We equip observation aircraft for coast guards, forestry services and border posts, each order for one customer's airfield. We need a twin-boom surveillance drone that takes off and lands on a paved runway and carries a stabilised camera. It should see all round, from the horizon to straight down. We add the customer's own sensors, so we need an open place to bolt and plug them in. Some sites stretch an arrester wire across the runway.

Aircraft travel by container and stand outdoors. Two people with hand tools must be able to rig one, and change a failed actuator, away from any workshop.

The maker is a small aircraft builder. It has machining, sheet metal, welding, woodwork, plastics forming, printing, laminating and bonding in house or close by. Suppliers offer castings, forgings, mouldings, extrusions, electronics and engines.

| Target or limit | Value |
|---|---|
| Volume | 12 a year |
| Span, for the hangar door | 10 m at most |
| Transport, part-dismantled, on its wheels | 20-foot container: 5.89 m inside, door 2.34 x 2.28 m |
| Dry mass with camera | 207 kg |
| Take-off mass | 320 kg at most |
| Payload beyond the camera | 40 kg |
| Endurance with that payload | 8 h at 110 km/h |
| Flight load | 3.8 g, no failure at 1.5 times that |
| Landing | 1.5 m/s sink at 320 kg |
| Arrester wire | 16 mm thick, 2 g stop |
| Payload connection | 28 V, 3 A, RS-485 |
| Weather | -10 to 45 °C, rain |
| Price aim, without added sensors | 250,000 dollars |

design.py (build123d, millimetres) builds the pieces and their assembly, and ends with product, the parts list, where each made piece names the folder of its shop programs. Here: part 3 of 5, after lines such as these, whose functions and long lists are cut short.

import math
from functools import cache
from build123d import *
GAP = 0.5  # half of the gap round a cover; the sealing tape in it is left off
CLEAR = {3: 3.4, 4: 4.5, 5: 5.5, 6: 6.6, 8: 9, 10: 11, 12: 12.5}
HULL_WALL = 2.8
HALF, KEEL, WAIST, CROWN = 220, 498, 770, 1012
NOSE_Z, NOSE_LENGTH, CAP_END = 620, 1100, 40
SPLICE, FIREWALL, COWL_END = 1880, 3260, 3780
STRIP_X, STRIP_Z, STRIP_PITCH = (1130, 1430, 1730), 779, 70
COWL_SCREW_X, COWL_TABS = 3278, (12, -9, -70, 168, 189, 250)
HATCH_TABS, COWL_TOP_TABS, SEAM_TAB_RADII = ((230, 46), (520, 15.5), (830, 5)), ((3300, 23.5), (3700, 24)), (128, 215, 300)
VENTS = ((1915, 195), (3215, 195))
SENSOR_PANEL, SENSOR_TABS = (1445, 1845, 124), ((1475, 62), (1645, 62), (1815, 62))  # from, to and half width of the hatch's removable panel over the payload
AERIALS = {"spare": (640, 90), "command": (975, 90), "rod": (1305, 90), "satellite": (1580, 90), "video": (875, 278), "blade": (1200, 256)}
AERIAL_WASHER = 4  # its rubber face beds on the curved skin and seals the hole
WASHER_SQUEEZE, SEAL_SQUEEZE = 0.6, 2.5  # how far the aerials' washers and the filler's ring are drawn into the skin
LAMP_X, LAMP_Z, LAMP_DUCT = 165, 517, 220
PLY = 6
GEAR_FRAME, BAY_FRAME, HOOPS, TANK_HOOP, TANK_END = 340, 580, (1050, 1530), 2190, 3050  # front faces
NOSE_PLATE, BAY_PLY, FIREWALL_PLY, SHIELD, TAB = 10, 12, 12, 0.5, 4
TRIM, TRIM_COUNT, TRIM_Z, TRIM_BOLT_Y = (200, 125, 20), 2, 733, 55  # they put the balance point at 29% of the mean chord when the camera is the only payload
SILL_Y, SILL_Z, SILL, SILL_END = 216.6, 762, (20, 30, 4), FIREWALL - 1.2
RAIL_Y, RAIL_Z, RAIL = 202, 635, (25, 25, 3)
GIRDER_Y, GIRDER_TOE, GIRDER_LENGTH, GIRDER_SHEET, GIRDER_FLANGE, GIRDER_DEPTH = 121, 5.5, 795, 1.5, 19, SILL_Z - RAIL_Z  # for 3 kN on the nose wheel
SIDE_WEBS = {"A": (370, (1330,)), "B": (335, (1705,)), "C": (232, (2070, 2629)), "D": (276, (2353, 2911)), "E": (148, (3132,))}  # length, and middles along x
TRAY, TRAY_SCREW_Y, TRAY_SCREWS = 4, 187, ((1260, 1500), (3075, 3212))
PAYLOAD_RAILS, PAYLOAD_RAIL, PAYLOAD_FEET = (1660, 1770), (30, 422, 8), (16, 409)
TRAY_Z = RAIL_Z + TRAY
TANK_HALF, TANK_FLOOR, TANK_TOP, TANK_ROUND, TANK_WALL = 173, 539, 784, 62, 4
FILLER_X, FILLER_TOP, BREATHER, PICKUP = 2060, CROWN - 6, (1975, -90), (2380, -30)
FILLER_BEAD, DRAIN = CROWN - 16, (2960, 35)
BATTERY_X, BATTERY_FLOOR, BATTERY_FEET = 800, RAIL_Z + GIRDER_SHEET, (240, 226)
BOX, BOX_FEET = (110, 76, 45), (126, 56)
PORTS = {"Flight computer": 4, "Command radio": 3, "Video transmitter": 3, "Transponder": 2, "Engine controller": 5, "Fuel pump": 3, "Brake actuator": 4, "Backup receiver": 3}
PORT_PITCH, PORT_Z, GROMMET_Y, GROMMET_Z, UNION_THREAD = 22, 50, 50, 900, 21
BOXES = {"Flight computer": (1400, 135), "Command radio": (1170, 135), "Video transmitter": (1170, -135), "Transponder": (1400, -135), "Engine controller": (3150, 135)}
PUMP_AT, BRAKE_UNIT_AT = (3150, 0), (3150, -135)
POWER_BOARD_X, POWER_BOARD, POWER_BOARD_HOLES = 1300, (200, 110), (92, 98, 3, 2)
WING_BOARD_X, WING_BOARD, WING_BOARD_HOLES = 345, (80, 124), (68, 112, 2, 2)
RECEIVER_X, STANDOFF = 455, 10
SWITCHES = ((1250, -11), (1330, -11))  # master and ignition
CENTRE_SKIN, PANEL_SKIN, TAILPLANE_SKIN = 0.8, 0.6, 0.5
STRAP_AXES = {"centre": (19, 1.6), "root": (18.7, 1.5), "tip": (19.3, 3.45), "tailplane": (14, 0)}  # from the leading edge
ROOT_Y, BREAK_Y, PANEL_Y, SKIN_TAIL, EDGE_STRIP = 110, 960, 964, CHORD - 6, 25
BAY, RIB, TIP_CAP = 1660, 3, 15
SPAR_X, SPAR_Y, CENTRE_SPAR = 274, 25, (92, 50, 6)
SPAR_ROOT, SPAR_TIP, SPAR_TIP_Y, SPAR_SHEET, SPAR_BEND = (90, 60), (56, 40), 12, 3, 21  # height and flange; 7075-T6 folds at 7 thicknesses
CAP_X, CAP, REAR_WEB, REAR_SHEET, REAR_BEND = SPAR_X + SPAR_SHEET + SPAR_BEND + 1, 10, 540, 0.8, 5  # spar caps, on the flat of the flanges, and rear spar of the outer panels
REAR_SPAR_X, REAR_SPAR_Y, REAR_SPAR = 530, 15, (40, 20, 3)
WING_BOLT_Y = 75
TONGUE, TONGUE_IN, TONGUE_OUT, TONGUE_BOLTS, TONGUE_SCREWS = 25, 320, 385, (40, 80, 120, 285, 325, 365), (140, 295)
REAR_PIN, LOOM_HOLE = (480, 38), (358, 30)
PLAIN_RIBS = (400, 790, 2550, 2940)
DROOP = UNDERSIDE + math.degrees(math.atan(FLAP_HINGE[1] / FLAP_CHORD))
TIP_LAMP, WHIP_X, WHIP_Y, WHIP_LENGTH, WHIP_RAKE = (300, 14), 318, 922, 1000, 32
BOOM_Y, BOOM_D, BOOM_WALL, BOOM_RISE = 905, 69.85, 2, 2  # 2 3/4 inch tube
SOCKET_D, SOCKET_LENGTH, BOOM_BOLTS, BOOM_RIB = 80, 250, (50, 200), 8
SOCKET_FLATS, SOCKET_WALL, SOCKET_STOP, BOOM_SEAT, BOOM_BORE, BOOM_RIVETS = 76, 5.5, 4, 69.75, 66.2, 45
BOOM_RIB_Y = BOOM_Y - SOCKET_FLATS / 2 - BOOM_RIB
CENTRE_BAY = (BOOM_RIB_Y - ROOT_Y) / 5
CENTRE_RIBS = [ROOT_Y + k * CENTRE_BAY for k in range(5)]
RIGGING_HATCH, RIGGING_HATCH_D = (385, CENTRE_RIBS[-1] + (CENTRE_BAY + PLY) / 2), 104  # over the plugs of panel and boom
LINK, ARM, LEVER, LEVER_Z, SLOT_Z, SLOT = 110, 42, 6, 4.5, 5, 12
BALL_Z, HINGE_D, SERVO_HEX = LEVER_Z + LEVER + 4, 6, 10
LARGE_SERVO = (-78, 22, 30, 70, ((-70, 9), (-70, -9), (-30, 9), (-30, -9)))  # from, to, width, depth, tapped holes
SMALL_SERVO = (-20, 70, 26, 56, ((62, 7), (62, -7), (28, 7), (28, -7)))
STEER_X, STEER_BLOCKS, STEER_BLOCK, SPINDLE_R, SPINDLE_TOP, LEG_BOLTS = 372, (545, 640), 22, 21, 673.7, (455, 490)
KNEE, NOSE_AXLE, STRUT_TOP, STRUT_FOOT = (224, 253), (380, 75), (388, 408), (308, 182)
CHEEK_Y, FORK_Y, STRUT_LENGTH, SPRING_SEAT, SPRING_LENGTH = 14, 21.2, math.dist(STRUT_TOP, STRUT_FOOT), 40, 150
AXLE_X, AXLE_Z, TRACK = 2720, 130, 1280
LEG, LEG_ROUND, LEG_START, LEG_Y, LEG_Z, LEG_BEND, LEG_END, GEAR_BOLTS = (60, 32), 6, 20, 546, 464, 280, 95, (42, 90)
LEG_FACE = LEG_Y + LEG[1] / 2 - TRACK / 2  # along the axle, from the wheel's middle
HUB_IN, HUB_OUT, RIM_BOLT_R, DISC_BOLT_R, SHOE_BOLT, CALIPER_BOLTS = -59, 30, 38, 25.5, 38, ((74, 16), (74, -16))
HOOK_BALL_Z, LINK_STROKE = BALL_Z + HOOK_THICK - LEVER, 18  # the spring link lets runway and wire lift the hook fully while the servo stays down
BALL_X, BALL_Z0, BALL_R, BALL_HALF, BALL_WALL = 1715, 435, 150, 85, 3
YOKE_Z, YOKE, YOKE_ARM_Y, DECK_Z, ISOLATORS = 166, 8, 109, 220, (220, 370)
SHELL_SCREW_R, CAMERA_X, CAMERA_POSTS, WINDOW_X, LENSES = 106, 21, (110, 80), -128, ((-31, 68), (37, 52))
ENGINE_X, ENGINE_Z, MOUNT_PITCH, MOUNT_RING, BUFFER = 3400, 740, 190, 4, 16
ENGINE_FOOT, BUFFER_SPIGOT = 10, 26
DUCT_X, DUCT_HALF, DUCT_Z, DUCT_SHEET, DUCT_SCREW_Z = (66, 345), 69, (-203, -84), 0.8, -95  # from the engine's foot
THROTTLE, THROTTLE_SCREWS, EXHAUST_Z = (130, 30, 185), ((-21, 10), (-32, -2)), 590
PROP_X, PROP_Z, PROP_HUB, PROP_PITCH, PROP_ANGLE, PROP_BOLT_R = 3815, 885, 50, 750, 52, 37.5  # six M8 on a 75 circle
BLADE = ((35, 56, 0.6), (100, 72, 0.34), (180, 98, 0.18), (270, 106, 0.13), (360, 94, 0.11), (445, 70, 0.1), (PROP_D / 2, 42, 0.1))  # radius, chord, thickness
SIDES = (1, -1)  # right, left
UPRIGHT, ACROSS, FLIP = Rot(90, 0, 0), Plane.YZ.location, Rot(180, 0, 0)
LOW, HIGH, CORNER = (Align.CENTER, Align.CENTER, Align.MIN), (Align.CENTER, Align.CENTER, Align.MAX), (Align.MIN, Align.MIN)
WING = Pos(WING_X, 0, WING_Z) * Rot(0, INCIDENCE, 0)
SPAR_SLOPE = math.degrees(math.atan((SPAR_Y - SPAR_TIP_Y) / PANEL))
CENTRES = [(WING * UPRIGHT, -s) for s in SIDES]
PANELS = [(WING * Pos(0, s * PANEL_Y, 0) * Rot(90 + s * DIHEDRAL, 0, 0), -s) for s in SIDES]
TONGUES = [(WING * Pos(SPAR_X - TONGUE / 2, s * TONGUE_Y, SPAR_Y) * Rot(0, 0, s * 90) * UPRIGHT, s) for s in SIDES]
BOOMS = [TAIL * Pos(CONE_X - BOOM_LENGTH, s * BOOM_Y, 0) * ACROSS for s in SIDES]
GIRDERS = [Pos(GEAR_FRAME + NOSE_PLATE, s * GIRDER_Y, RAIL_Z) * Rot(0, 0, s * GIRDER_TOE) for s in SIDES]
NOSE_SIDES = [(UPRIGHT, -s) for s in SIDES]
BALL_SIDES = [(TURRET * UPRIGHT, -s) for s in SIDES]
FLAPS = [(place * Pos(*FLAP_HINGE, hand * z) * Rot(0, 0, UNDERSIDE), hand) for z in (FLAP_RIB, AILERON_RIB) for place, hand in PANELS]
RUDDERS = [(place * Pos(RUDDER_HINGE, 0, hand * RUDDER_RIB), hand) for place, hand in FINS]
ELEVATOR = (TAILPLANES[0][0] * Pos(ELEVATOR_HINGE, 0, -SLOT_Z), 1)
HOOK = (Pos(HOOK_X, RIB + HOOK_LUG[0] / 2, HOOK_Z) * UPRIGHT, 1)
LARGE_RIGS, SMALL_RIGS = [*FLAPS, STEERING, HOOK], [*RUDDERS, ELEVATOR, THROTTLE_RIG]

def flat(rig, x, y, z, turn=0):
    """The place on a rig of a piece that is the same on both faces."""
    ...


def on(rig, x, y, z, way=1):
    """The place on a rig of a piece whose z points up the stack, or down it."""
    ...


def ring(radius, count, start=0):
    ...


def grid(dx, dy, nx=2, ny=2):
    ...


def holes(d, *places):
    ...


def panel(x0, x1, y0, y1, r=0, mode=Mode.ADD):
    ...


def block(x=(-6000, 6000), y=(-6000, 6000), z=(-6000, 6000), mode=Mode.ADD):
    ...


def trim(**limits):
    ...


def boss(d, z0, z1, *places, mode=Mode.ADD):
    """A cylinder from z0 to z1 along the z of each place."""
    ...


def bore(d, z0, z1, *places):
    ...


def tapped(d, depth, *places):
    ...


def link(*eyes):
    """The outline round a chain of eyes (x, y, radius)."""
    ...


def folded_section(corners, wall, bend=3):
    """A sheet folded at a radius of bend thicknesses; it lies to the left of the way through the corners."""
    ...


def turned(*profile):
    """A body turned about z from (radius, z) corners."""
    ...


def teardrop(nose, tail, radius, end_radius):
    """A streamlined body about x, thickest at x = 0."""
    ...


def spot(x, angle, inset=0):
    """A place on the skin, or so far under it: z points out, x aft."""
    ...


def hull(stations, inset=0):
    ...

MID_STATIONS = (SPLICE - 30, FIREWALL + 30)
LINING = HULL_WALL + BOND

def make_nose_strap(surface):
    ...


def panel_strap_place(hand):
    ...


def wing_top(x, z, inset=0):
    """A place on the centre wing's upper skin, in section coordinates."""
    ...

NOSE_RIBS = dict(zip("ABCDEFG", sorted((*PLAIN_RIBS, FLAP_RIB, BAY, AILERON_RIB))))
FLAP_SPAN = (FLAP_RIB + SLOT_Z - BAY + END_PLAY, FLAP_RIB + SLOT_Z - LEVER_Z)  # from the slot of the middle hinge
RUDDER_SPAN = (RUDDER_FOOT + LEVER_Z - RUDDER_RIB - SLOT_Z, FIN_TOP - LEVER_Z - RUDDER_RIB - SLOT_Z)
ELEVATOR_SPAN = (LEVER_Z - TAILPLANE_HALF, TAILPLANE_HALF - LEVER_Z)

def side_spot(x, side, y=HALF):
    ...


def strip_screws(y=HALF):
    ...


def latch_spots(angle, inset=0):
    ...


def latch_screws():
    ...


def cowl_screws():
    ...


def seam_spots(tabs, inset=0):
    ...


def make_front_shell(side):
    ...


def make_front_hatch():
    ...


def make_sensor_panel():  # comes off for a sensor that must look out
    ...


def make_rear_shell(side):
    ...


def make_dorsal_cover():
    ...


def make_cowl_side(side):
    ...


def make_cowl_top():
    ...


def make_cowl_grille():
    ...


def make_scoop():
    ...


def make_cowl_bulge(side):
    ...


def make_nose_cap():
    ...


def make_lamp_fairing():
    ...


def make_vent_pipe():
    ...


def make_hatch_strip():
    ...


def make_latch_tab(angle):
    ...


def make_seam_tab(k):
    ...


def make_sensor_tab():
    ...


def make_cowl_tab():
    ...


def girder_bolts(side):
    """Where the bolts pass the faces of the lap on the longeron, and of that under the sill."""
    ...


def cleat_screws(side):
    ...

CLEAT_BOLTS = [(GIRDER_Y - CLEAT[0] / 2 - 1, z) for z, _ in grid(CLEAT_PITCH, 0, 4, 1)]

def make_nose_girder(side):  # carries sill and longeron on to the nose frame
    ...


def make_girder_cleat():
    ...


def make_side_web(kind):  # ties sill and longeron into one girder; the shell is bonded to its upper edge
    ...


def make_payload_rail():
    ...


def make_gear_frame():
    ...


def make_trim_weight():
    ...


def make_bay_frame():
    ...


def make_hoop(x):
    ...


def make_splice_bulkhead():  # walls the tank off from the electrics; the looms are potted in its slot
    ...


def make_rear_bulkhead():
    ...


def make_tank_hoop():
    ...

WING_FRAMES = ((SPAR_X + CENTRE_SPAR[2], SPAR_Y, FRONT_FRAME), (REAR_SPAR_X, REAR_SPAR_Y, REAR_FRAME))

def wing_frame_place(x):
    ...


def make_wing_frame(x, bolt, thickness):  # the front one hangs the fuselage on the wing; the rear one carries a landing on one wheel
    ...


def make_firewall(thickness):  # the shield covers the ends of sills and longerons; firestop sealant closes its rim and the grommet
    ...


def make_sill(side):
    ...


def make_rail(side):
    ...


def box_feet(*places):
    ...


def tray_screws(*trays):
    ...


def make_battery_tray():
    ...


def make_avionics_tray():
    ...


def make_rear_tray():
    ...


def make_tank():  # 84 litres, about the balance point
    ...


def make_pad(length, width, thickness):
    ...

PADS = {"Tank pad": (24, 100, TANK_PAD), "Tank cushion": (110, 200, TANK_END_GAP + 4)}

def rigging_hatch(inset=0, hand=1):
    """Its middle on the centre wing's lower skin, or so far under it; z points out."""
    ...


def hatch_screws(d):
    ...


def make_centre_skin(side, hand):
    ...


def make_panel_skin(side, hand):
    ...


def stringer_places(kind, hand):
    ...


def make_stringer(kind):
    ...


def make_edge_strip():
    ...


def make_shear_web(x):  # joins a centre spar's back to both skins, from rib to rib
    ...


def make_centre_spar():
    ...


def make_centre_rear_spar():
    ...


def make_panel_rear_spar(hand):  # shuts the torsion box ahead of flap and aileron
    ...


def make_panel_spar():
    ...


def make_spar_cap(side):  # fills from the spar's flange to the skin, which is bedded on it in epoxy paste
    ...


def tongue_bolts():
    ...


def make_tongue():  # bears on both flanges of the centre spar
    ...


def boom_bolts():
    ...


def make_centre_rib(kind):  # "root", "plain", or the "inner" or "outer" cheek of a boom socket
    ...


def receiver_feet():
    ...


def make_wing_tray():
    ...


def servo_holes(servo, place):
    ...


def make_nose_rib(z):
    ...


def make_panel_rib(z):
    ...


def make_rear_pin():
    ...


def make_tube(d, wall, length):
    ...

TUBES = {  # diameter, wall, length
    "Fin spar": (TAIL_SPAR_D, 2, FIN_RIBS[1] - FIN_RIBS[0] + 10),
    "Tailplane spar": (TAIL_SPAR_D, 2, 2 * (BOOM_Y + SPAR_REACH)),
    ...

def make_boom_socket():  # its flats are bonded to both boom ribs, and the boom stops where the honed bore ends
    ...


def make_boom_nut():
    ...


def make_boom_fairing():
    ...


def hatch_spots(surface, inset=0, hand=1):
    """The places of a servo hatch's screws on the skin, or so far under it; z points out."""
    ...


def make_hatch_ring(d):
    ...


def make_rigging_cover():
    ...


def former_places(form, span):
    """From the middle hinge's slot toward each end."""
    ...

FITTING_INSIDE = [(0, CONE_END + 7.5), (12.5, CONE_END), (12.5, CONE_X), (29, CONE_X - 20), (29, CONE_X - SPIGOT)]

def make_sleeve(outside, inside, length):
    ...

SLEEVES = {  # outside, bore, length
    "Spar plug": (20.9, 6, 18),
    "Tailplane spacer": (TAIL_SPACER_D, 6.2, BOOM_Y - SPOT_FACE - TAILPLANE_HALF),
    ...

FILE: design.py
def make_leg_cheek():
    with BuildPart() as cheek:
        with BuildSketch():
            add(link((STEER_X, LEG_BOLTS[1] - 2, 24), (352, 425, 38), (*KNEE, 18)))
            add(link((STEER_X, LEG_BOLTS[0], 24), (*STRUT_TOP, 14)))
            holes(8.2, STRUT_TOP, *[(STEER_X, z) for z in LEG_BOLTS])
            holes(18, KNEE)
        extrude(amount=3, both=True)
    return cheek.part


def make_fork_arm():
    with BuildPart() as arm:
        with BuildSketch():
            add(link((*KNEE, 16), (STRUT_FOOT[0] - 6, STRUT_FOOT[1] - 6, 22), (*NOSE_AXLE, 15)))
            holes(12.1, KNEE, NOSE_AXLE)
            holes(8.2, STRUT_FOOT)
        extrude(amount=3, both=True)
    return arm.part


def make_nose_hub():  # N7 seats for two 6001 bearings
    with BuildPart() as hub:
        add(turned((14.4, -16), (52, -16), (53, -15), (53, 15), (52, 16), (14.4, 16), (13.99, 15.6), (13.99, 8), (12, 8), (12, -8), (13.99, -8), (13.99, -15.6)))
        bore(25, -16, 16, *ring(33, 5))
    return hub.part


def make_strut_spring():
    return make_tube(30, 6, SPRING_LENGTH)


# ---------------------------------------------------------------- camera ball
def make_turret_deck():
    with BuildPart() as deck:
        with BuildSketch():
            RectangleRounded(ISOLATORS[0] + 30, ISOLATORS[1] + 20, 10)
            holes(CLEAR[6], *grid(*ISOLATORS))
            holes(CLEAR[5], *ring(50, 6))
            holes(40, (0, 0))
            holes(90, (0, 125), (0, -125))
        extrude(amount=4)
    return deck.part


def shroud_screws(radius):
    return [Rot(0, 0, a) * Pos(radius, 0, YOKE_Z + YOKE / 2) * ACROSS for a in (30, 150, 210, 330)]


def make_yoke_plate():
    with BuildPart() as plate:
        with BuildSketch(Plane.XY.offset(YOKE_Z)):
            Circle(BALL_R - BALL_WALL - 0.1)
            holes(40, (0, 0))
            holes(CLEAR[5], *ring(32, 4, 45))
            holes(CLEAR[4], *grid(50, 2 * YOKE_ARM_Y + YOKE))
            holes(76, (92, 0), (-92, 0))
        extrude(amount=YOKE)
        tapped(4, 10, *shroud_screws(BALL_R - BALL_WALL - 0.1))
    return plate.part


def make_yoke_arm(driven):
    with BuildPart() as arm:
        with BuildSketch():
            panel(-38, 38, 0, YOKE_Z)
            Circle(38)
            panel(-18, 18, 60, 135, 17, Mode.SUBTRACT)
            if driven:
                holes(CLEAR[4], *ring(29, 4, 45))
            else:
                holes(27.98, (0, 0))  # N7 seat for a 6001 bearing
        extrude(amount=YOKE / 2, both=True)
        tapped(4, 11, *[Pos(s * 25, YOKE_Z, 0) * Rot(-90, 0, 0) for s in SIDES])
    return arm.part


def make_shroud():
    with BuildPart() as shroud:
        for radius, mode in ((BALL_R, Mode.ADD), (BALL_R - BALL_WALL, Mode.SUBTRACT)):
            with BuildSketch(Plane.XZ):
                Circle(radius)
                panel(0, radius, 0, YOKE_Z + YOKE)
                panel(0, 200, -200, 200, mode=Mode.INTERSECT)
            revolve(axis=Axis.Z, mode=mode)
        trim(y=(0.2, 200))
        block(y=(0, BALL_HALF + 2), z=(-200, 58), mode=Mode.SUBTRACT)
        bore(CLEAR[4], -6, 2, *shroud_screws(BALL_R))
    return shroud.part


def make_ball_shell(front):
    inner = BALL_HALF - 4
    with BuildPart() as shell:
        Sphere(BALL_R - 1, rotation=(90, 0, 0))
        trim(x=(WINDOW_X if front else -200, -0.1), y=(-inner, inner))
        with BuildPart(mode=Mode.SUBTRACT):
            Sphere(BALL_R - 1 - BALL_WALL, rotation=(90, 0, 0))
            trim(x=(WINDOW_X + 5 if front else -200, 1), y=(8 - inner, inner - 8))
        for x, radius in () if front else (((-6, -0.1), BALL_R - 2), ((-6, 6), BALL_R - 1.2 - BALL_WALL)):  # a lip, bedded in sealant under the front shell
            with BuildPart():
                Sphere(radius, rotation=(90, 0, 0))
                Sphere(BALL_R - 3.2 - BALL_WALL, rotation=(90, 0, 0), mode=Mode.SUBTRACT)
                trim(x=x, y=(8.5 - inner, inner - 8.5))
        bore(2 * SHELL_SCREW_R - 14, -100, 100, UPRIGHT)
        bore(2.8, -100, 100, *[UPRIGHT * Pos(x, y) for x, y in ring(SHELL_SCREW_R, 4, 45)])
        for y, d in LENSES if front else ():
            bore(d + 0.3, 0, 3, Pos(WINDOW_X, y, 0) * ACROSS)
            bore(d - 8, 0, 8, Pos(WINDOW_X, y, 0) * ACROSS)
    return shell.part


def camera_posts():  # set back, so that the ball balances about its tilt axis
    return [(CAMERA_X + x, y) for x, y in grid(*CAMERA_POSTS)]


def make_ball_disc():
    with BuildPart() as disc:
        with BuildSketch():
            Circle(122)
            holes(CLEAR[4], *ring(17, 4, 45), *camera_posts())
            holes(4, *ring(SHELL_SCREW_R, 4, 45))
            holes(18, (0, 0))
        extrude(amount=2, both=True)
    return disc.part


def make_trunnion():
    reach = YOKE_ARM_Y - BALL_HALF
    with BuildPart() as trunnion:
        add(turned((0, 0), (23, 0), (23, 8), (8, 8), (8, reach), (6, reach), (6, reach + YOKE), (5.5, reach + YOKE + 1), (0, reach + YOKE + 1)))
        bore(4, 0, 8, *ring(17, 4, 45))
    return trunnion.part


# ---------------------------------------------------------------- engine installation and boards
def make_mount_ring():
    with BuildPart() as plate:
        with BuildSketch():
            RectangleRounded(MOUNT_PITCH + 42, MOUNT_PITCH + 42, 21)
            RectangleRounded(MOUNT_PITCH - 42, MOUNT_PITCH - 42, 30, mode=Mode.SUBTRACT)
            holes(CLEAR[8], *grid(MOUNT_PITCH, MOUNT_PITCH))
        extrude(amount=MOUNT_RING)
    return plate.part


def make_mount_web():  # braces an upper tube to the one below it
    d, _, length = TUBES["Mount tube"]
    with BuildPart() as web:
        with BuildSketch() as outline:
            Rectangle(length, MOUNT_PITCH - d)
            chamfer(outline.vertices(), 6)
            holes(70, (0, 0))
        extrude(amount=1, both=True)
    return web.part


def make_mount_washer():
    return make_tube(40, 15.5, MOUNT_RING)

DUCT_SECTION = [(s * (DUCT_HALF + DUCT_SHEET), z) for s in (-1, 1) for z in DUCT_Z[::s]]


def duct_screws(lift=0):
    """Four on the sides of the engine's air outlet and two on its front; z points out."""
    sides = [Pos(x, s * DUCT_HALF, DUCT_SCREW_Z) * Rot(-90 * s, 0, 0) for s in SIDES for x in (100, 205)]
    return [p * Pos(0, 0, lift) for p in sides + [Pos(DUCT_X[0], s * 55, DUCT_SCREW_Z) * Rot(0, -90, 0) for s in SIDES]]


def make_cooling_duct():  # leads the spent cooling air round the silencer to the grille, and keeps the heat of both off the cowl
    with BuildPart() as duct:
        with BuildSketch(Plane.YZ.offset(DUCT_X[0])):
            add(folded_section(DUCT_SECTION, DUCT_SHEET))
        extrude(amount=DUCT_X[1] - DUCT_X[0])
        bore(CLEAR[4], -1, 2, *duct_screws()[:4])
    return duct.part


def make_duct_lid():
    with BuildPart() as lid:
        block((220.5, DUCT_X[1]), (-DUCT_HALF - DUCT_SHEET, DUCT_HALF + DUCT_SHEET), (0, DUCT_SHEET))
    return lid.part


def make_duct_wall():
    with BuildPart() as wall:
        with BuildSketch():
            panel(-DUCT_HALF - DUCT_SHEET, DUCT_HALF + DUCT_SHEET, DUCT_Z[0], DUCT_SCREW_Z + 7, 3)
            holes(CLEAR[4], *[(p.position.Y, p.position.Z) for p in duct_screws()[4:]])
        extrude(amount=-DUCT_SHEET)
    return wall.part


def make_throttle_bracket():
    with BuildPart() as bracket:
        with BuildSketch():
            panel(-LINK - 24, -13, -17, 18, 4)
            servo_holes(SMALL_SERVO, Pos())
            holes(CLEAR[4], *THROTTLE_SCREWS)
        extrude(amount=RIB / 2, both=True)
    return bracket.part


def make_crush_plate():
    with BuildPart() as plate:
        with BuildSketch():
            Circle(52)
            holes(25, (0, 0))
            holes(8.2, *ring(PROP_BOLT_R, 6))
        extrude(amount=6)
    return plate.part


def make_board(size, pattern):
    with BuildPart() as board:
        with BuildSketch():
            Rectangle(*size)
            holes(3.2, *grid(*pattern))
        extrude(amount=1.6)
    return board.part


# ---------------------------------------------------------------- standard parts
@cache
def make_screw(d, length):  # ISO 4762
    head, key = {3: (5.5, 2.5), 4: (7, 3), 5: (8.5, 4), 6: (10, 5), 8: (13, 6), 10: (16, 8), 12: (18, 10)}[d]
    with BuildPart() as screw:
        boss(d, -length, 0)
        boss(head, 0, d)
        with BuildSketch(Plane.XY.offset(d)):
            RegularPolygon(key / 2, 6, major_radius=False)
        extrude(amount=-0.55 * d, mode=Mode.SUBTRACT)
    return screw.part


@cache
def make_button_screw(d, length):  # ISO 7380, and the 3.5 pan head
    head, high, key = {3: (5.7, 1.65, 2), 3.5: (6.6, 2.9, 2), 4: (7.6, 2.2, 2.5), 5: (9.5, 2.75, 3), 8: (14, 4.4, 5)}[d]
    with BuildPart() as screw:
        add(turned((0, -length), (d / 2, -length), (d / 2, 0), (head / 2, 0), (head / 2, 0.15 * high), (0.43 * head, 0.55 * high), (0.24 * head, high), (0, high)))
        with BuildSketch(Plane.XY.offset(high)):
            RegularPolygon(key / 2, 6, major_radius=False)
        extrude(amount=-0.6 * high, mode=Mode.SUBTRACT)
    return screw.part


@cache
def make_nut(d, thin=False):  # ISO 7040, or the thin ISO 4035
    flats, high, total = {4: (7, 3.2, 5), 5: (8, 4.7, 6.2), 6: (10, 5.2, 7), 8: (13, 6.8, 9.2), 10: (16, 8.4, 11.4), 12: (18, 10.8, 14.4), 16: (24, 14.8, 19.6)}[d]
    with BuildPart() as nut:
        with BuildSketch():
            RegularPolygon(flats / 2, 6, major_radius=False)
        extrude(amount=d / 2 if thin else high)
        if not thin:
            boss(0.9 * flats, high, total)
        bore(d, 0, total)
    return nut.part


def make_shoulder_screw(shoulder):  # ISO 7379 pattern, 10 with M8
    with BuildPart() as screw:
        add(turned((0, -13), (4, -13), (4, 0), (4.99, 0), (4.99, shoulder), (8, shoulder), (8, shoulder + 7), (0, shoulder + 7)))
        with BuildSketch(Plane.XY.offset(shoulder + 7)):
            RegularPolygon(2.5, 6, major_radius=False)
        extrude(amount=-4.2, mode=Mode.SUBTRACT)
    return screw.part


def make_blind_rivet():  # as set, without the stub of its mandrel
    grip = BOOM_D / 2 - FITTING_INSIDE[-1][0] + 0.1
    return turned((1.2, -grip - 4), (2.2, -grip - 4), (2.9, -grip - 1.6), (2.9, -grip - 0.1), (2, -grip), (2, 0), (4.2, 0), (4.2, 0.5), (1.2, 1.3))


def make_washer():  # ISO 7089 M8
    return make_tube(16, 3.8, 1.6)


def make_arm_washer():  # ISO 7093 M5
    return make_tube(15, 4.85, 1.2)


def make_sealing_washer():
    return make_tube(28, 7.5, AERIAL_WASHER)


def make_filler_seal():  # the dorsal cover squeezes it from 18 to about 12
    with BuildPart() as seal:
        add(Pos(FILLER_X, 0, FILLER_BEAD) * make_tube(90, 10, 18))
        add(hull(MID_STATIONS, HULL_WALL - SEAL_SQUEEZE), mode=Mode.INTERSECT)
    return seal.part


def make_clinch_nut():
    return turned((3, -0.9), (4.35, -0.9), (4.35, 0), (5.5, 0), (5.5, 4), (3, 4))


def make_bush(inside, outside, length, flange, lip):
    return turned((inside / 2 + 0.02, lip - length), (outside / 2, lip - length), (outside / 2, 0), (flange / 2, 0), (flange / 2, lip), (inside / 2 + 0.02, lip))


def make_inner_ring(inside, shoulder, width):
    return make_tube(shoulder, (shoulder - inside) / 2, width)


def make_outer_ring(shoulder, outside, width):
    seal, race = shoulder / 2 + 0.1, 0.42 * outside
    return turned((seal, 0.3), (race, 0.3), (race, 0), (outside / 2, 0), (outside / 2, width), (race, width), (race, width - 0.3), (seal, width - 0.3))


def make_rod(d, length):
    with BuildPart() as rod:
        boss(d, -length, 0)
    return rod.part


def make_link_barrel():
    with BuildPart() as barrel:
        boss(5, 17.5 - LINK, -82)
        boss(14, -82, -29)
        bore(11, -79, -76 + LINK_STROKE)
        bore(5.1, -79, -29)
    return barrel.part


def make_link_rod():
    with BuildPart() as rod:
        boss(10.9, -79, -76)
        boss(5, -76, -17.5)
    return rod.part


def make_rod_end():
    with BuildPart() as eye:
        boss(16, -3, 3)
        add(ACROSS * turned((0, 6), (2.9, 6), (2.9, 13), (4.5, 15), (4.5, 27), (2.5, 27), (2.5, 16), (0, 16)))
        Sphere(5.58, mode=Mode.SUBTRACT)
    return eye.part


def make_rod_end_ball():
    with BuildPart() as ball:
        Sphere(5.55)
        trim(z=(-4, 4))
        bore(5, -4, 4)
    return ball.part


def make_grommet():
    wall = FIREWALL_PLY + SHIELD
    return turned((8, -2), (10.5, -2), (11.7, 0), (11, 0), (11, wall), (14, wall), (14, wall + 2), (8, wall + 2))


def make_isolator():
    with BuildPart() as mount:
        boss(20, 0, 20)
        boss(6, -13, 33)
    return mount.part


def make_engine_buffer():  # one on each face of the engine's foot; the bolt through both holds the engine if the rubber fails
    with BuildPart() as mount:
        boss(42, 0, BUFFER)
        boss(BUFFER_SPIGOT, -ENGINE_FOOT / 2, 0)
        bore(16, -ENGINE_FOOT, BUFFER)
    return mount.part


def make_bulkhead_union():
    with BuildPart() as union:
        with BuildSketch():
            RegularPolygon(9.5, 6, major_radius=False)
        extrude(amount=-6)
        boss(12, 0, UNION_THREAD)
        boss(9, -12, UNION_THREAD + 4)
        bore(5, -12, UNION_THREAD + 4)
    return union.part


# ---------------------------------------------------------------- bought units
def servo_socket(servo):
    return (servo[0] + servo[1]) / 2, 0, -servo[3] - 6


def make_servo(servo):
    start, end, width, depth, taps = servo
    with BuildPart() as case:
        with BuildSketch():
            panel(start, end, -width / 2, width / 2, 4)
        extrude(amount=-depth)
        for z in range(22, depth - 10, 6):  # cooling fins
            for s in SIDES:
                block((start + 8, end - 8), (s * (width / 2 - 1.5), s * width), (-z, -z - 3), Mode.SUBTRACT)
        boss(10, 0, 6, servo_socket(servo))
        bore(12.1, -12, 0)
        bore(4, -9, 0, *taps)
    return case.part


def make_servo_output():
    with BuildPart() as shaft:
        boss(12, -11.9, LEVER_Z)
        with BuildSketch(Plane.XY.offset(LEVER_Z)):
            RegularPolygon(SERVO_HEX / 2, 6, major_radius=False)
        extrude(amount=LEVER - 0.2)
        bore(5, -1, 11)
    return shaft.part


def make_main_tyre():
    with BuildPart() as tyre:
        with BuildSketch(Plane.XZ):
            panel(54, AXLE_Z, -42.5, 42.5, 36)
            panel(40, 61.5, -60, 60, mode=Mode.SUBTRACT)
            panel(50, 72, -27.5, 27.5)
            holes(3, *[(AXLE_Z - drop, y) for y, drop in ((-18, 1.9), (-6, 0), (6, 0), (18, 1.9))])
        revolve(axis=Axis.Z)
    return tyre.part


def make_nose_tyre():
    with BuildPart() as tyre:
        with BuildSketch(Plane.XZ) as section:
            panel(53, NOSE_AXLE[1], -18, 18)
            fillet(section.vertices().group_by(Axis.X)[-1], 15)
        revolve(axis=Axis.Z)
    return tyre.part


def make_caliper():
    disc = HUB_IN - 3 - LEG_FACE - 5
    with BuildPart() as caliper:
        with BuildSketch():
            panel(45, 84, -26, 26, 9)
        extrude(amount=24)
        bore(127, disc - 0.3, disc + 3.3)
        boss(9, -32, 32, Pos(72, 0, 6) * UPRIGHT)  # hose port and bleeder
        bore(6, 0, 13, *CALIPER_BOLTS)
    return caliper.part


def make_strut_body():
    with BuildPart() as body:
        boss(16, 95, STRUT_LENGTH - 6)
        boss(31, SPRING_SEAT + SPRING_LENGTH, SPRING_SEAT + SPRING_LENGTH + 6)
        boss(20, 0.1 - CHEEK_Y, CHEEK_Y - 0.1, Pos(0, 0, STRUT_LENGTH) * UPRIGHT)
        bore(8.1, -30, 30, Pos(0, 0, STRUT_LENGTH) * UPRIGHT)
        bore(8.1, 95, 130)
        bore(13, 130, 160)
    return body.part


def make_strut_rod():
    with BuildPart() as rod:
        boss(8, SPRING_SEAT - 18, 132)
        boss(12.9, 130, 138)
    return rod.part


def make_strut_eye():
    with BuildPart() as eye:
        boss(14, 0, SPRING_SEAT)
        boss(31, SPRING_SEAT - 6, SPRING_SEAT)
        boss(18, 0.1 - FORK_Y, FORK_Y - 0.1, UPRIGHT)
        bore(8.1, -30, 30, UPRIGHT)
        bore(8, SPRING_SEAT - 20, SPRING_SEAT)
    return eye.part


def make_gimbal_stator(d, height, rotor, tap, places):  # torque motor with its ring bearing, encoder, driver and slip ring
    with BuildPart() as stator:
        boss(d, -height, 0)
        chamfer(stator.edges().filter_by(GeomType.CIRCLE), 1)
        bore(rotor + 0.2, -height, -height / 2)
        bore(tap, -9, 0, *places)
    return stator.part


def make_gimbal_rotor(d, height, tap, places):
    with BuildPart() as rotor:
        boss(d, 0, height)
        bore(tap, 0, 9, *places)
    return rotor.part


def make_camera():
    with BuildPart() as camera:
        block((CAMERA_X - 70, CAMERA_X + 70), (-50, 50), (-50, 50))
        fillet(camera.edges().filter_by(Axis.Y), 6)
        block((CAMERA_X - 80, CAMERA_X - 62), (-62, 62), (-34, 34))
        for y, d in LENSES:
            boss(d - 8, WINDOW_X + 9, CAMERA_X - 80, Pos(0, y, 0) * ACROSS)
            bore(d - 16, WINDOW_X + 9, WINDOW_X + 13, Pos(0, y, 0) * ACROSS)
        posts = [UPRIGHT * Pos(x, y) for x, y in camera_posts()]
        boss(12, 4 - BALL_HALF, BALL_HALF - 4, *posts)
        for s in SIDES:
            bore(4, s * (BALL_HALF - 14), s * BALL_HALF, *posts)
    return camera.part


def make_engine():
    shaft, exhaust = Pos(0, 0, PROP_Z - ENGINE_Z) * ACROSS, Pos(0, 0, EXHAUST_Z - ENGINE_Z) * ACROSS
    x, y, z = THROTTLE
    with BuildPart() as engine:
        with BuildSketch(Plane.YZ):
            for a, b in grid(MOUNT_PITCH, MOUNT_PITCH):
                add(link((0, 0, 55), (a, b, 23)))
            holes(BUFFER_SPIGOT, *grid(MOUNT_PITCH, MOUNT_PITCH))
        extrude(amount=ENGINE_FOOT)
        boss(212, DUCT_X[0], 220, ACROSS)  # shroud: the fan draws in round the generator, and blows down between the fins
        block((DUCT_X[0], 220), (-DUCT_HALF, DUCT_HALF), (-103, -60))
        bore(176, DUCT_X[0], 80, ACROSS)
        bore(207, 78, 218, ACROSS)
        block((78, 218), (11 - DUCT_HALF, DUCT_HALF - 11), (-110, -70), Mode.SUBTRACT)
        boss(140, ENGINE_FOOT, 220, ACROSS)  # starter-generator and rotor housing
        for fin in range(98, 215, 6):
            with BuildSketch(Plane.YZ.offset(fin)):
                Circle(102)
                panel(-80, 80, 72, 110, mode=Mode.SUBTRACT)
            extrude(amount=2)
        with BuildSketch(Plane.YZ.offset(220)):  # reduction gear
            add(link((0, 0, 60), (0, PROP_Z - ENGINE_Z, 68)))
        extrude(amount=70)
        boss(70, 290, PROP_X - ENGINE_X - 22, shaft)
        bore(40.1, 330, 420, shaft)
        boss(84, 74, 290, exhaust)  # silencer
        boss(38, 290, COWL_END - ENGINE_X + 8, exhaust)
        bore(34, 295, 420, exhaust)
        boss(32, EXHAUST_Z - ENGINE_Z, z, (x, 0))  # exhaust and inlet pipes
        block((x - 38, x + 24), (-y, y), (z - 19, z + 20))  # throttle body
        boss(66, y, y + 70, Pos(x, 0, z - 12) * UPRIGHT)  # air filter
        bore(10.1, 0, 12, Pos(x, y, z) * UPRIGHT)
        bore(4, 0, 9, *[Pos(x + a, y, z + b) * UPRIGHT for a, b in THROTTLE_SCREWS])
        boss(18, 55, 80, (30, 22), (54, 0), (30, -22))  # generator socket, control socket and fuel union
        bore(4, -9, 0, *duct_screws())
    return engine.part


def make_engine_shaft():
    with BuildPart() as shaft:
        boss(40, -84.9, -18)
        boss(96, -18, 0)
        boss(25, 0, 20)
        bore(8, -18, 0, *ring(PROP_BOLT_R, 6))
    return shaft.part


def make_throttle_lever():
    with BuildPart() as lever:
        with BuildSketch(Plane.XY.offset(LEVER_Z)):
            add(link((0, 0, 9), (0, ARM, 7)))
            holes(5.1, (0, ARM))
        extrude(amount=LEVER)
        boss(10, -11.9, LEVER_Z)
    return lever.part


def make_propeller():
    with BuildPart() as blade:
        for radius, chord, thickness in BLADE:
            twist = min(math.degrees(math.atan(PROP_PITCH / (2 * math.pi * radius))), 36)
            with BuildSketch(Plane.XZ.offset(-radius)):
                Ellipse(chord / 2, chord * thickness / 2, rotation=twist)
        loft()
    with BuildPart() as propeller:
        boss(110, 0, PROP_HUB)
        with Locations((0, 0, PROP_HUB / 2)), PolarLocations(0, 2):
            add(blade.part)
        bore(25.1, 0, PROP_HUB)
        bore(8.2, 0, PROP_HUB, *ring(PROP_BOLT_R, 6))
    return propeller.part


def make_battery():
    with BuildPart() as battery:
        Box(300, 200, 130, align=LOW)
        fillet(battery.edges().filter_by(Axis.Z), 10)
        with BuildSketch():
            RectangleRounded(BATTERY_FEET[0] + 30, BATTERY_FEET[1] + 22, 8)
            holes(CLEAR[6], *grid(*BATTERY_FEET))
        extrude(amount=4)
        block((150, 156), (-12, 12), (73, 87))
        boss(10, 150, 156, Pos(0, 60, 80) * ACROSS)
    return battery.part


def unit_foot():
    with BuildSketch() as foot:
        RectangleRounded(BOX_FEET[0] + 14, BOX[1], 5)
        holes(CLEAR[4], *grid(*BOX_FEET))
    return foot.sketch


def make_avionics_box(name):
    with BuildPart() as box:
        Box(*BOX, align=LOW)
        fillet(box.edges().filter_by(Axis.Z), 5)
        extrude(unit_foot(), 3)
        for y in (-30, -24, -18, 18, 24, 30):
            block((-48, 48), (y - 1.5, y + 1.5), (BOX[2] - 3, BOX[2]), Mode.SUBTRACT)
        boss(13, BOX[2], PORT_Z, *grid(PORT_PITCH, 0, PORTS[name], 1))
    return box.part


def make_pump(d, name):
    with BuildPart() as pump:
        extrude(unit_foot(), 3)
        boss(d, -52, 52, Pos(0, 0, d / 2 + 1) * ACROSS)
        block((-40, 40), (-14, 14), (3, BOX[2]))
        boss(11, BOX[2], PORT_Z, *grid(PORT_PITCH, 0, PORTS[name], 1))
    return pump.part


def make_filler_cap():
    with BuildPart() as cap:
        boss(44, -14, 0)
        boss(62, 0, 6)
        bore(40, 1, 6)
        block((-21, 12), (-7, 7), (1, 6))
    return cap.part


def make_breather():
    with BuildPart() as union:
        boss(16, -8, 0)
        boss(40, 0, 8)
        boss(10, -12, 16)
        bore(5, -12, 16)
    return union.part


def make_pickup():  # its pot fills through flap valves and keeps 1.5 litres round the tube in any attitude
    floor = TANK_FLOOR + TANK_WALL + 3 - TANK_TOP
    with BuildPart() as pickup:
        boss(96, floor, 0)
        boss(98, -8, 0)
        boss(124, 0, 8)
        bore(93, floor + 2, -8)
        bore(12, floor, floor + 2, *ring(30, 3))
        boss(10, floor + 6, 0)
        block((-8, 12), (-8, 8), (8, 33))
        bore(5, floor + 6, 27)
        bore(5, 0, 12, Pos(0, 0, 25) * ACROSS)
    return pickup.part


def make_drain_valve():
    return turned((0, TANK_WALL), (0, KEEL + 2 - TANK_FLOOR), (7, KEEL + 2 - TANK_FLOOR), (7, -4), (10, -4), (10, 0), (6, 0), (6, TANK_WALL))


def make_switch():
    with BuildPart() as switch:
        Box(28, 17, 24, align=HIGH)
        boss(12, 0, 11)
        boss(4, 11, 26)
    return switch.part


def make_probe():
    return turned((1.5, -200), (3, -200), (5, -185), (5, -40), (8, -32), (8, 4), (6, 4), (6, 45), (1.5, 45))


def aerial_stud():
    boss(12, -14, 0)


def make_post_aerial(d, height):
    with BuildPart() as aerial:
        boss(d, 0, height)
        fillet(aerial.edges().sort_by(Axis.Z)[-1], 6)
        aerial_stud()
    return aerial.part


def make_rod_aerial(length, rake):
    with BuildPart() as aerial:
        Cone(14, 7, 22, align=LOW)
        boss(7, 0, 0.15 * length, Pos(0, 0, 14) * Rot(0, rake, 0))
        boss(4, 0, length, Pos(0, 0, 14) * Rot(0, rake, 0))
        aerial_stud()
    return aerial.part


def make_low_aerial(length, width, height, taper):
    with BuildPart() as aerial:
        for z, share in ((0, 1), (height, taper)):
            with BuildSketch(Plane.XY.offset(z)):
                SlotOverall(length * share, width * share)
        loft()
        aerial_stud()
    return aerial.part


def make_tip_lamp():
    with BuildPart() as lamp:
        add(Rot(-90, 0, 0) * teardrop(28, 85, 24, 5))
        trim(z=(0, 50))
        boss(12, -14, 0)
    return lamp.part


def make_fin_lamp():
    with BuildPart() as lamp:
        boss(26, 0, 32)
        fillet(lamp.edges().sort_by(Axis.Z)[-1], 11)
        boss(12, -10, 0)
    return lamp.part


if __name__ == "__main__":
    RIGHT, LEFT = NOSE_SIDES
    DRIVEN, IDLE = BALL_SIDES
    CHANNEL, AHEAD, ALONG_X = Rot(0, 0, 90), Rot(0, -90, 0), Rot(0, 90, 0)
    WALL_X = FIREWALL - GAP - SHIELD - FIREWALL_PLY
    WING_TRAY = WING * Pos(0, 0, -10)
    MOUNTS = [Pos(0, y, ENGINE_Z + z) * ACROSS for y, z in grid(MOUNT_PITCH, MOUNT_PITCH)]
    SOFT_FEET = [Pos(BALL_X + x, y, RAIL_Z) for x, y in grid(*ISOLATORS)]
    BOARD_FEET = [Pos(POWER_BOARD_X + x, y, RAIL_Z) for x, y in grid(*POWER_BOARD_HOLES)] + [WING_TRAY * Pos(WING_BOARD_X + x, y, 0) for x, y in grid(*WING_BOARD_HOLES)]
    BLOCK_BOLTS = [Pos(GEAR_FRAME, s * 30, z + STEER_BLOCK / 2) * AHEAD for z in STEER_BLOCKS for s in SIDES]
    TRIM_BOLTS = [Pos(GEAR_FRAME + NOSE_PLATE, s * TRIM_BOLT_Y, TRIM_Z) * ALONG_X for s in SIDES]
    HATCHES = [(rig, "wing") for rig in FLAPS] + [(rig, "fin") for rig in RUDDERS] + [(ELEVATOR, "tailplane")]
    WING_BOLTS = [(WING * Pos(x, s * WING_BOLT_Y, z) * AHEAD, web, plate) for (x, z, plate), web in zip(WING_FRAMES, (CENTRE_SPAR[2], REAR_SPAR[2])) for s in SIDES]
    CAP_PLACES = [flat(p, CAP_X + CAP / 2, 0, 0) * Rot(0, -90 * p[1], 0) for p in PANELS]
    CLEATS = [Pos(GEAR_FRAME + NOSE_PLATE, 0, RAIL_Z + GIRDER_DEPTH / 2) * turn for turn in (Rot(), FLIP)]
    GIRDER_LAPS = [(g * p, *((SILL[2], GIRDER_SHEET) if k > 2 else (GIRDER_SHEET, RAIL[2]))) for g, s in zip(GIRDERS, SIDES) for k, p in enumerate(girder_bolts(s))]
    CRADLES = [Pos(TANK_HOOP + PLY / 2, 0, 0) * ACROSS, *[wing_frame_place(x) * Pos(0, 0, plate / 2) for x, _, plate in WING_FRAMES]]
    CRADLE_PADS = [(-52, TANK_FLOOR, 0), (52, TANK_FLOOR, 0), (TANK_HALF, 672, 90), (0, TANK_TOP, 180), (-TANK_HALF, 672, 270)]
    UNION = Pos(WALL_X, -GROMMET_Y, GROMMET_Z) * ACROSS
    LEG_PLACES = [Pos(AXLE_X, 0, 0) * Rot(0, 0, 90 * s) * UPRIGHT for s in SIDES]
    SHOE_BACK = LEG_FACE - LEG[1] - 8
    # Each control surface: its rig, the angle of its chord on the rig, and its ends from the middle hinge's slot
    SURFACES = [(rig, -DROOP, (-FLAP_SPAN[1], -FLAP_SPAN[0])) for rig in FLAPS[:2]] + [(rig, -DROOP, FLAP_SPAN) for rig in FLAPS[2:]] + [(rig, 0, RUDDER_SPAN) for rig in RUDDERS] + [(ELEVATOR, 0, ELEVATOR_SPAN)]

    def skin_places(surfaces):
        """A skin is turned over where its long end doesn't point the surface's way."""
        return [flat(rig, 0, 0, SLOT_Z, turn) * Rot(0 if sum(ends) * rig[1] >= 0 else 180, 0, 0) for rig, turn, ends in surfaces]

    def end_ribs(surfaces):
        return [flat(rig, 0, 0, SLOT_Z + z - math.copysign(LEVER / 2, z), turn) for rig, turn, ends in surfaces for z in ends]

    def formers(surfaces, form):
        return [flat(rig, 0, 0, SLOT_Z + z, turn) for rig, turn, ends in surfaces for z in former_places(form, ends)]

    def side_webs(kind):
        return at(make_side_web(kind), [Pos(x, s * (RAIL_Y + 0.1), RAIL_Z) * Rot(0, 0, 90 - 90 * s) for s in SIDES for x in SIDE_WEBS[kind][1]])

    def shear_webs(x):
        return at(make_shear_web(x + 0.1), [flat(c, x + 0.1 + PLY / 2, 0, y + (CENTRE_BAY + PLY) / 2) * ALONG_X for c in CENTRES for y in CENTRE_RIBS])

    def stringers(kind, rigs):
        return at(make_stringer(kind), [place * p for place, hand in rigs for p in stringer_places(kind, hand)])

    def nose_ribs(kind):
        return at(make_nose_rib(NOSE_RIBS[kind]), [flat(p, 0, 0, NOSE_RIBS[kind]) for p in PANELS])

    def rigging_hatches(inset):
        return [place * rigging_hatch(inset, hand) for place, hand in CENTRES]

    def on_hatches(hatches, inset):
        return [place * p for (place, hand), surface in hatches for p in hatch_spots(surface, inset, hand)]

    def at(piece, places):
        return [place * piece for place in places]

    servo_of = lambda rig: LARGE_SERVO if rig in LARGE_RIGS else SMALL_SERVO
    ball_z = lambda rig: HOOK_BALL_Z if rig is HOOK else BALL_Z
    tube = lambda name: make_tube(*TUBES[name])
    sleeve = lambda name: make_sleeve(*SLEEVES[name])

    assembly = Compound(children=[
        # fuselage
        Location() * make_front_shell(1),  # Right front shell-1
        Location() * make_front_shell(-1),  # Left front shell-1
        Location() * make_rear_shell(1),  # Right rear shell-1
        Location() * make_rear_shell(-1),  # Left rear shell-1
        Location() * make_front_hatch(),  # Front hatch-1
        Location() * make_dorsal_cover(),  # Dorsal cover-1
        Location() * make_nose_cap(),  # Nose cap-1
        Location() * make_lamp_fairing(),  # Lamp fairing-1
        Location() * make_cowl_side(1),  # Right cowl-1
        Location() * make_cowl_side(-1),  # Left cowl-1
        Location() * make_cowl_top(),  # Cowl top-1
        Pos(COWL_END - 5, 0, 0) * ACROSS * make_cowl_grille(),  # Cowl grille-1
        Location() * make_scoop(),  # Air scoop-1
        Location() * make_cowl_bulge(1),  # Right cowl bulge-1
        Location() * make_cowl_bulge(-1),  # Left cowl bulge-1
        *at(make_cowl_tab(), [spot(COWL_SCREW_X, a, LINING) for a in COWL_TABS]),  # Cowl tab
        *at(make_button_screw(4, 8), cowl_screws()),  # Cowl screw
        *at(make_hatch_strip(), [side_spot(x, s) for s in SIDES for x in STRIP_X]),  # Hatch strip
        *at(make_button_screw(4, 10), strip_screws(HALF + 1.5)),  # Hatch screw
        *at(make_latch_tab(39), latch_spots(39, LINING)),  # Front cover tab
        *at(make_latch_tab(27), latch_spots(27, LINING)),  # Rear cover tab
        *at(make_button_screw(4, 8), latch_screws()),  # Cover screw
        *at(make_seam_tab(0), seam_spots(HATCH_TABS[:1], LINING)),  # Seam tab A
        *at(make_seam_tab(1), seam_spots((HATCH_TABS[1], *COWL_TOP_TABS), LINING)),  # Seam tab B
        *at(make_seam_tab(2), seam_spots(HATCH_TABS[2:], LINING)),  # Seam tab C
        Location() * make_sensor_panel(),  # Sensor panel-1
        *at(make_sensor_tab(), seam_spots(SENSOR_TABS, LINING)),  # Sensor panel tab
        *at(make_button_screw(4, 8), seam_spots((*HATCH_TABS, *COWL_TOP_TABS, *SENSOR_TABS))),  # Seam screw
        *at(make_vent_pipe(), [spot(*v) * Rot(0, 0, -20) for v in VENTS]),  # Vent pipe
        Pos(GEAR_FRAME, 0, 0) * ACROSS * make_gear_frame(),  # Nose frame-1
        *at(make_trim_weight(), [Pos(GEAR_FRAME - (k + 1) * TRIM[2], 0, TRIM_Z) * ACROSS for k in range(TRIM_COUNT)]),  # Trim weight
        *at(make_washer(), TRIM_BOLTS),  # Trim washer
        *at(make_screw(8, 65), [p * Pos(0, 0, 1.6) for p in TRIM_BOLTS]),  # Trim bolt
        *at(make_nut(8), [p * Pos(0, 0, -NOSE_PLATE - TRIM_COUNT * TRIM[2]) * FLIP for p in TRIM_BOLTS]),  # Trim nut
        Pos(BAY_FRAME, 0, 0) * ACROSS * make_bay_frame(),  # Bay frame-1
        Pos(HOOPS[0], 0, 0) * ACROSS * make_hoop(HOOPS[0]),  # Front hoop-1
        Pos(HOOPS[1], 0, 0) * ACROSS * make_hoop(HOOPS[1]),  # Rear hoop-1
        Pos(SPLICE - PLY, 0, 0) * ACROSS * make_splice_bulkhead(),  # Splice bulkhead-1
        Pos(TANK_HOOP, 0, 0) * ACROSS * make_tank_hoop(),  # Tank frame-1
        wing_frame_place(WING_FRAMES[0][0]) * make_wing_frame(*WING_FRAMES[0]),  # Front wing frame-1
        wing_frame_place(WING_FRAMES[1][0]) * make_wing_frame(*WING_FRAMES[1]),  # Rear wing frame-1
        Pos(TANK_END, 0, 0) * ACROSS * make_rear_bulkhead(),  # Rear bulkhead-1
        Pos(WALL_X, 0, 0) * ACROSS * make_firewall(FIREWALL_PLY),  # Firewall-1
        Pos(WALL_X + FIREWALL_PLY, 0, 0) * ACROSS * make_firewall(SHIELD),  # Fire shield-1
        Pos(WALL_X, GROMMET_Y, GROMMET_Z) * ACROSS * make_grommet(),  # Grommet-1
        UNION * make_bulkhead_union(),  # Fuel union-1
        UNION * Pos(0, 0, FIREWALL_PLY + SHIELD) * make_nut(12, True),  # Union nut-1
        Pos(0, SILL_Y, SILL_Z) * UPRIGHT * make_sill(1),  # Right sill-1
        Pos(0, -SILL_Y, SILL_Z) * make_sill(-1),  # Left sill-1
        Pos(0, RAIL_Y, RAIL_Z) * FLIP * make_rail(1),  # Right longeron-1
        Pos(0, -RAIL_Y, RAIL_Z) * Rot(-90, 0, 0) * make_rail(-1),  # Left longeron-1
        GIRDERS[0] * make_nose_girder(1),  # Right nose girder-1
        GIRDERS[1] * make_nose_girder(-1),  # Left nose girder-1
        *at(make_screw(4, 12), [p * Pos(0, 0, over) for p, over, under in GIRDER_LAPS]),  # Girder bolt
        *at(make_nut(4), [p * Pos(0, 0, -under) * FLIP for p, over, under in GIRDER_LAPS]),  # Girder nut
        *at(make_girder_cleat(), CLEATS),  # Girder cleat
        *at(make_screw(6, 25), [c * Pos(-NOSE_PLATE, y, z) * AHEAD for c in CLEATS for y, z in CLEAT_BOLTS]),  # Cleat bolt
        *at(make_screw(6, 16), [g * p for g, s in zip(GIRDERS, SIDES) for p in cleat_screws(s)]),  # Cleat screw
        *side_webs("A"),  # Side web A
        *side_webs("B"),  # Side web B
        *side_webs("C"),  # Side web C
        *side_webs("D"),  # Side web D
        *side_webs("E"),  # Side web E
        *at(make_payload_rail(), [Pos(x, 0, SILL_Z + SILL[2]) for x in PAYLOAD_RAILS]),  # Payload rail
        *at(make_screw(4, 16), [Pos(x + dx, y, SILL_Z + SILL[2] + PAYLOAD_RAIL[2]) for x in PAYLOAD_RAILS for dx, y in grid(*PAYLOAD_FEET)]),  # Rail screw
        Pos(0, 0, BATTERY_FLOOR) * make_battery_tray(),  # Battery tray-1
        Pos(0, 0, RAIL_Z) * make_avionics_tray(),  # Avionics tray-1
        Pos(0, 0, RAIL_Z) * make_rear_tray(),  # Rear tray-1
        *at(make_screw(6, 12), [Pos(x, y, TRAY_Z) for x, y in tray_screws(0, 1)]),  # Tray screw
        *at(make_clinch_nut(), [Pos(x, y, RAIL_Z - RAIL[2]) * FLIP for x, y in tray_screws(0, 1)]),  # Tray nut
        # fuel system and avionics
        Location() * make_tank(),  # Fuel tank-1
        Pos(FILLER_X, 0, FILLER_TOP) * make_filler_cap(),  # Filler cap-1
        Pos(*BREATHER, TANK_TOP) * make_breather(),  # Tank breather-1
        Pos(*PICKUP, TANK_TOP) * make_pickup(),  # Fuel pickup-1
        Pos(*DRAIN, TANK_FLOOR) * make_drain_valve(),  # Drain valve-1
        Location() * make_filler_seal(),  # Filler seal-1

        *at(make_pad(*PADS["Tank pad"]), [c * Pos(y, z) * Rot(0, 0, turn) * UPRIGHT * CHANNEL for c in CRADLES for y, z, turn in CRADLE_PADS]),  # Tank pad
        *at(make_pad(*PADS["Tank cushion"]), [Pos(x, 0, (TANK_FLOOR + TANK_TOP) / 2) * turn for x, turn in ((SPLICE + PLY, ALONG_X), (TANK_END, AHEAD))]),  # Tank cushion
        Pos(BATTERY_X, 0, BATTERY_FLOOR + TRAY) * make_battery(),  # Battery-1
        *at(make_screw(6, 12), [Pos(BATTERY_X + x, y, BATTERY_FLOOR + TRAY + 4) for x, y in grid(*BATTERY_FEET)]),  # Battery bolt
        *at(make_clinch_nut(), [Pos(BATTERY_X + x, y, BATTERY_FLOOR) * FLIP for x, y in grid(*BATTERY_FEET)]),  # Battery nut
        Pos(*BOXES["Flight computer"], TRAY_Z) * make_avionics_box("Flight computer"),  # Flight computer-1
        Pos(*BOXES["Command radio"], TRAY_Z) * make_avionics_box("Command radio"),  # Command radio-1
        Pos(*BOXES["Video transmitter"], TRAY_Z) * make_avionics_box("Video transmitter"),  # Video transmitter-1
        Pos(*BOXES["Transponder"], TRAY_Z) * make_avionics_box("Transponder"),  # Transponder-1
        Pos(*BOXES["Engine controller"], TRAY_Z) * make_avionics_box("Engine controller"),  # Engine controller-1
        Pos(*PUMP_AT, TRAY_Z) * make_pump(38, "Fuel pump"),  # Fuel pump-1
        Pos(*BRAKE_UNIT_AT, TRAY_Z) * make_pump(42, "Brake actuator"),  # Brake actuator-1
        WING_TRAY * Pos(RECEIVER_X, 0, TRAY) * CHANNEL * make_avionics_box("Backup receiver"),  # Backup receiver-1
        *at(make_screw(4, 8), [Pos(x, y, TRAY_Z + 3) for x, y in box_feet(*BOXES.values(), PUMP_AT, BRAKE_UNIT_AT)] + [WING_TRAY * Pos(x, y, TRAY + 3) for x, y in receiver_feet()]),  # Unit screw
        Pos(POWER_BOARD_X, 0, RAIL_Z + STANDOFF) * make_board(POWER_BOARD, POWER_BOARD_HOLES),  # Power board-1
        WING_TRAY * Pos(WING_BOARD_X, 0, STANDOFF) * make_board(WING_BOARD, WING_BOARD_HOLES),  # Wing board-1
        *at(make_tube(4.2, 0.6, STANDOFF), BOARD_FEET),  # Standoff
        *at(make_screw(3, 6), [p * Pos(0, 0, STANDOFF + 1.6) for p in BOARD_FEET]),  # Board screw
        *at(make_switch(), [spot(*s, HULL_WALL + 0.05) for s in SWITCHES]),  # Switch
        *at(make_nut(12, True), [spot(*s) for s in SWITCHES]),  # Switch nut
        Pos(0, 0, NOSE_Z) * ALONG_X * make_probe(),  # Air data probe-1
        Pos(LAMP_X, 0, LAMP_Z) * AHEAD * make_rod(36, 22),  # Landing lamp-1
        spot(*AERIALS["spare"]) * make_low_aerial(90, 56, 22, 0.7),  # Spare satellite aerial-1
        spot(*AERIALS["command"]) * make_post_aerial(50, 190),  # Command aerial-1
        spot(*AERIALS["rod"]) * make_rod_aerial(300, 1.5),  # Rod aerial-1
        spot(*AERIALS["satellite"], -0.1) * make_low_aerial(240, 110, 42, 0.8),  # Satellite aerial-1
        spot(*AERIALS["video"]) * make_post_aerial(48, 168),  # Video aerial-1
        spot(*AERIALS["blade"]) * make_low_aerial(52, 20, 88, 0.55),  # Blade aerial-1
        *at(make_sealing_washer(), [spot(*a, HULL_WALL - WASHER_SQUEEZE) * FLIP for a in AERIALS.values()]),  # Aerial washer
        *at(make_nut(12, True), [spot(*a, HULL_WALL + AERIAL_WASHER - WASHER_SQUEEZE) * FLIP for a in AERIALS.values()]),  # Aerial nut
        # centre wing
        CENTRES[0][0] * make_centre_skin(1, -1),  # Right centre upper skin-1
        CENTRES[0][0] * make_centre_skin(-1, -1),  # Right centre lower skin-1
        CENTRES[1][0] * make_centre_skin(1, 1),  # Left centre upper skin-1
        CENTRES[1][0] * make_centre_skin(-1, 1),  # Left centre lower skin-1
        flat(CENTRES[0], SPAR_X + CENTRE_SPAR[2], SPAR_Y, 0, 90) * make_centre_spar(),  # Centre spar-1
        flat(CENTRES[0], REAR_SPAR_X, REAR_SPAR_Y, 0, 90) * make_centre_rear_spar(),  # Centre rear spar-1
        *at(make_centre_rib("root"), [flat(c, 0, 0, ROOT_Y + PLY / 2) for c in CENTRES]),  # Centre root rib
        *at(make_centre_rib("plain"), [flat(c, 0, 0, y + PLY / 2) for c in CENTRES for y in CENTRE_RIBS[1:]]),  # Centre rib
        *shear_webs(WING_FRAMES[0][0]),  # Main shear web
        *shear_webs(REAR_SPAR_X),  # Rear shear web
        *stringers("Centre", CENTRES),  # Centre stringer
        *at(make_nose_strap("centre"), [flat(c, *STRAP_AXES["centre"], (ROOT_Y + BREAK_Y) / 2, 135) for c in CENTRES]),  # Centre nose strap
        *at(make_edge_strip(), [flat(c, 0, 0, (ROOT_Y + BOOM_RIB_Y) / 2) for c in CENTRES]),  # Trailing edge strip
        *at(make_hatch_ring(RIGGING_HATCH_D), rigging_hatches(CENTRE_SKIN + 0.1)),  # Rigging hatch ring
        *at(make_rigging_cover(), rigging_hatches(0)),  # Rigging cover
        *at(make_button_screw(4, 8), [h * Pos(*p) for h in rigging_hatches(-CENTRE_SKIN) for p in hatch_screws(RIGGING_HATCH_D)]),  # Rigging cover screw
        *at(make_centre_rib("inner"), [flat(c, 0, 0, BOOM_Y - (SOCKET_FLATS + BOOM_RIB) / 2) for c in CENTRES]),  # Inner boom rib
        *at(make_centre_rib("outer"), [flat(c, 0, 0, BOOM_Y + (SOCKET_FLATS + BOOM_RIB) / 2) for c in CENTRES]),  # Outer boom rib
        *at(make_rear_pin(), [on(c, *REAR_PIN, BOOM_Y + SOCKET_FLATS / 2 + BOOM_RIB) for c in CENTRES]),  # Rear pin
        *at(make_boom_socket(), BOOMS),  # Boom socket
        *at(make_boom_fairing(), [flat(c, 0, 0, BOOM_Y) for c in CENTRES]),  # Boom fairing
        *at(make_shoulder_screw(SOCKET_FLATS + 2 * BOOM_RIB), [on(c, x, y, BOOM_RIB_Y) for c in CENTRES for x, y in boom_bolts()]),  # Boom bolt
        *at(make_boom_nut(), [flat(c, x, y, BOOM_RIB_Y - 4) for c in CENTRES for x, y in boom_bolts()]),  # Boom nut plate
        WING_TRAY * make_wing_tray(),  # Wing tray-1
        *at(make_screw(10, 35), [p * Pos(0, 0, web) for p, web, plate in WING_BOLTS]),  # Spar bolt
        *at(make_nut(10), [p * Pos(0, 0, -plate) * FLIP for p, web, plate in WING_BOLTS]),  # Spar nut
        *at(make_rod_aerial(WHIP_LENGTH, WHIP_RAKE - 7), [place * wing_top(WHIP_X, hand * WHIP_Y) for place, hand in CENTRES]),  # Whip aerial
        *at(make_sealing_washer(), [place * wing_top(WHIP_X, hand * WHIP_Y, CENTRE_SKIN - WASHER_SQUEEZE) * FLIP for place, hand in CENTRES]),  # Whip washer
        *at(make_nut(12, True), [place * wing_top(WHIP_X, hand * WHIP_Y, CENTRE_SKIN + AERIAL_WASHER - WASHER_SQUEEZE) * FLIP for place, hand in CENTRES]),  # Whip nut
        # outer panels
        PANELS[0][0] * make_panel_skin(1, -1),  # Right panel upper skin-1
        PANELS[0][0] * make_panel_skin(-1, -1),  # Right panel lower skin-1
        PANELS[1][0] * make_panel_skin(1, 1),  # Left panel upper skin-1
        PANELS[1][0] * make_panel_skin(-1, 1),  # Left panel lower skin-1
        *at(make_panel_spar(), [on(p, SPAR_X, SPAR_Y, 0) * Rot(p[1] * SPAR_SLOPE, 0, 0) for p in PANELS]),  # Panel spar
        *at(make_spar_cap(1), CAP_PLACES),  # Upper spar cap
        *at(make_spar_cap(-1), CAP_PLACES),  # Lower spar cap
        PANELS[0][0] * make_panel_rear_spar(-1),  # Right panel rear spar-1
        PANELS[1][0] * make_panel_rear_spar(1),  # Left panel rear spar-1
        *at(make_nose_strap("panel"), [place * panel_strap_place(hand) for place, hand in PANELS]),  # Panel nose strap
        *stringers("Long", PANELS),  # Long stringer
        *stringers("Short", PANELS),  # Short stringer
        *at(make_tongue(), [place for place, hand in TONGUES]),  # Wing joiner
        *at(make_screw(10, 20), [on(t, x, y, TONGUE / 2 + SPAR_SHEET) for t in TONGUES for x, y in tongue_bolts()]),  # Joiner bolt
        *at(make_screw(10, 25), [flat(t, -z, CENTRE_SPAR[0] / 2, 0) * Rot(-90, 0, 0) for t in TONGUES for z in TONGUE_SCREWS]),  # Rigging bolt
        *at(make_panel_rib(0), [flat(p, 0, 0, RIB / 2) for p in PANELS]),  # Root rib
        *at(make_panel_rib(PLAIN_RIBS[0]), [flat(p, 0, 0, PLAIN_RIBS[0]) for p in PANELS]),  # Wing rib A
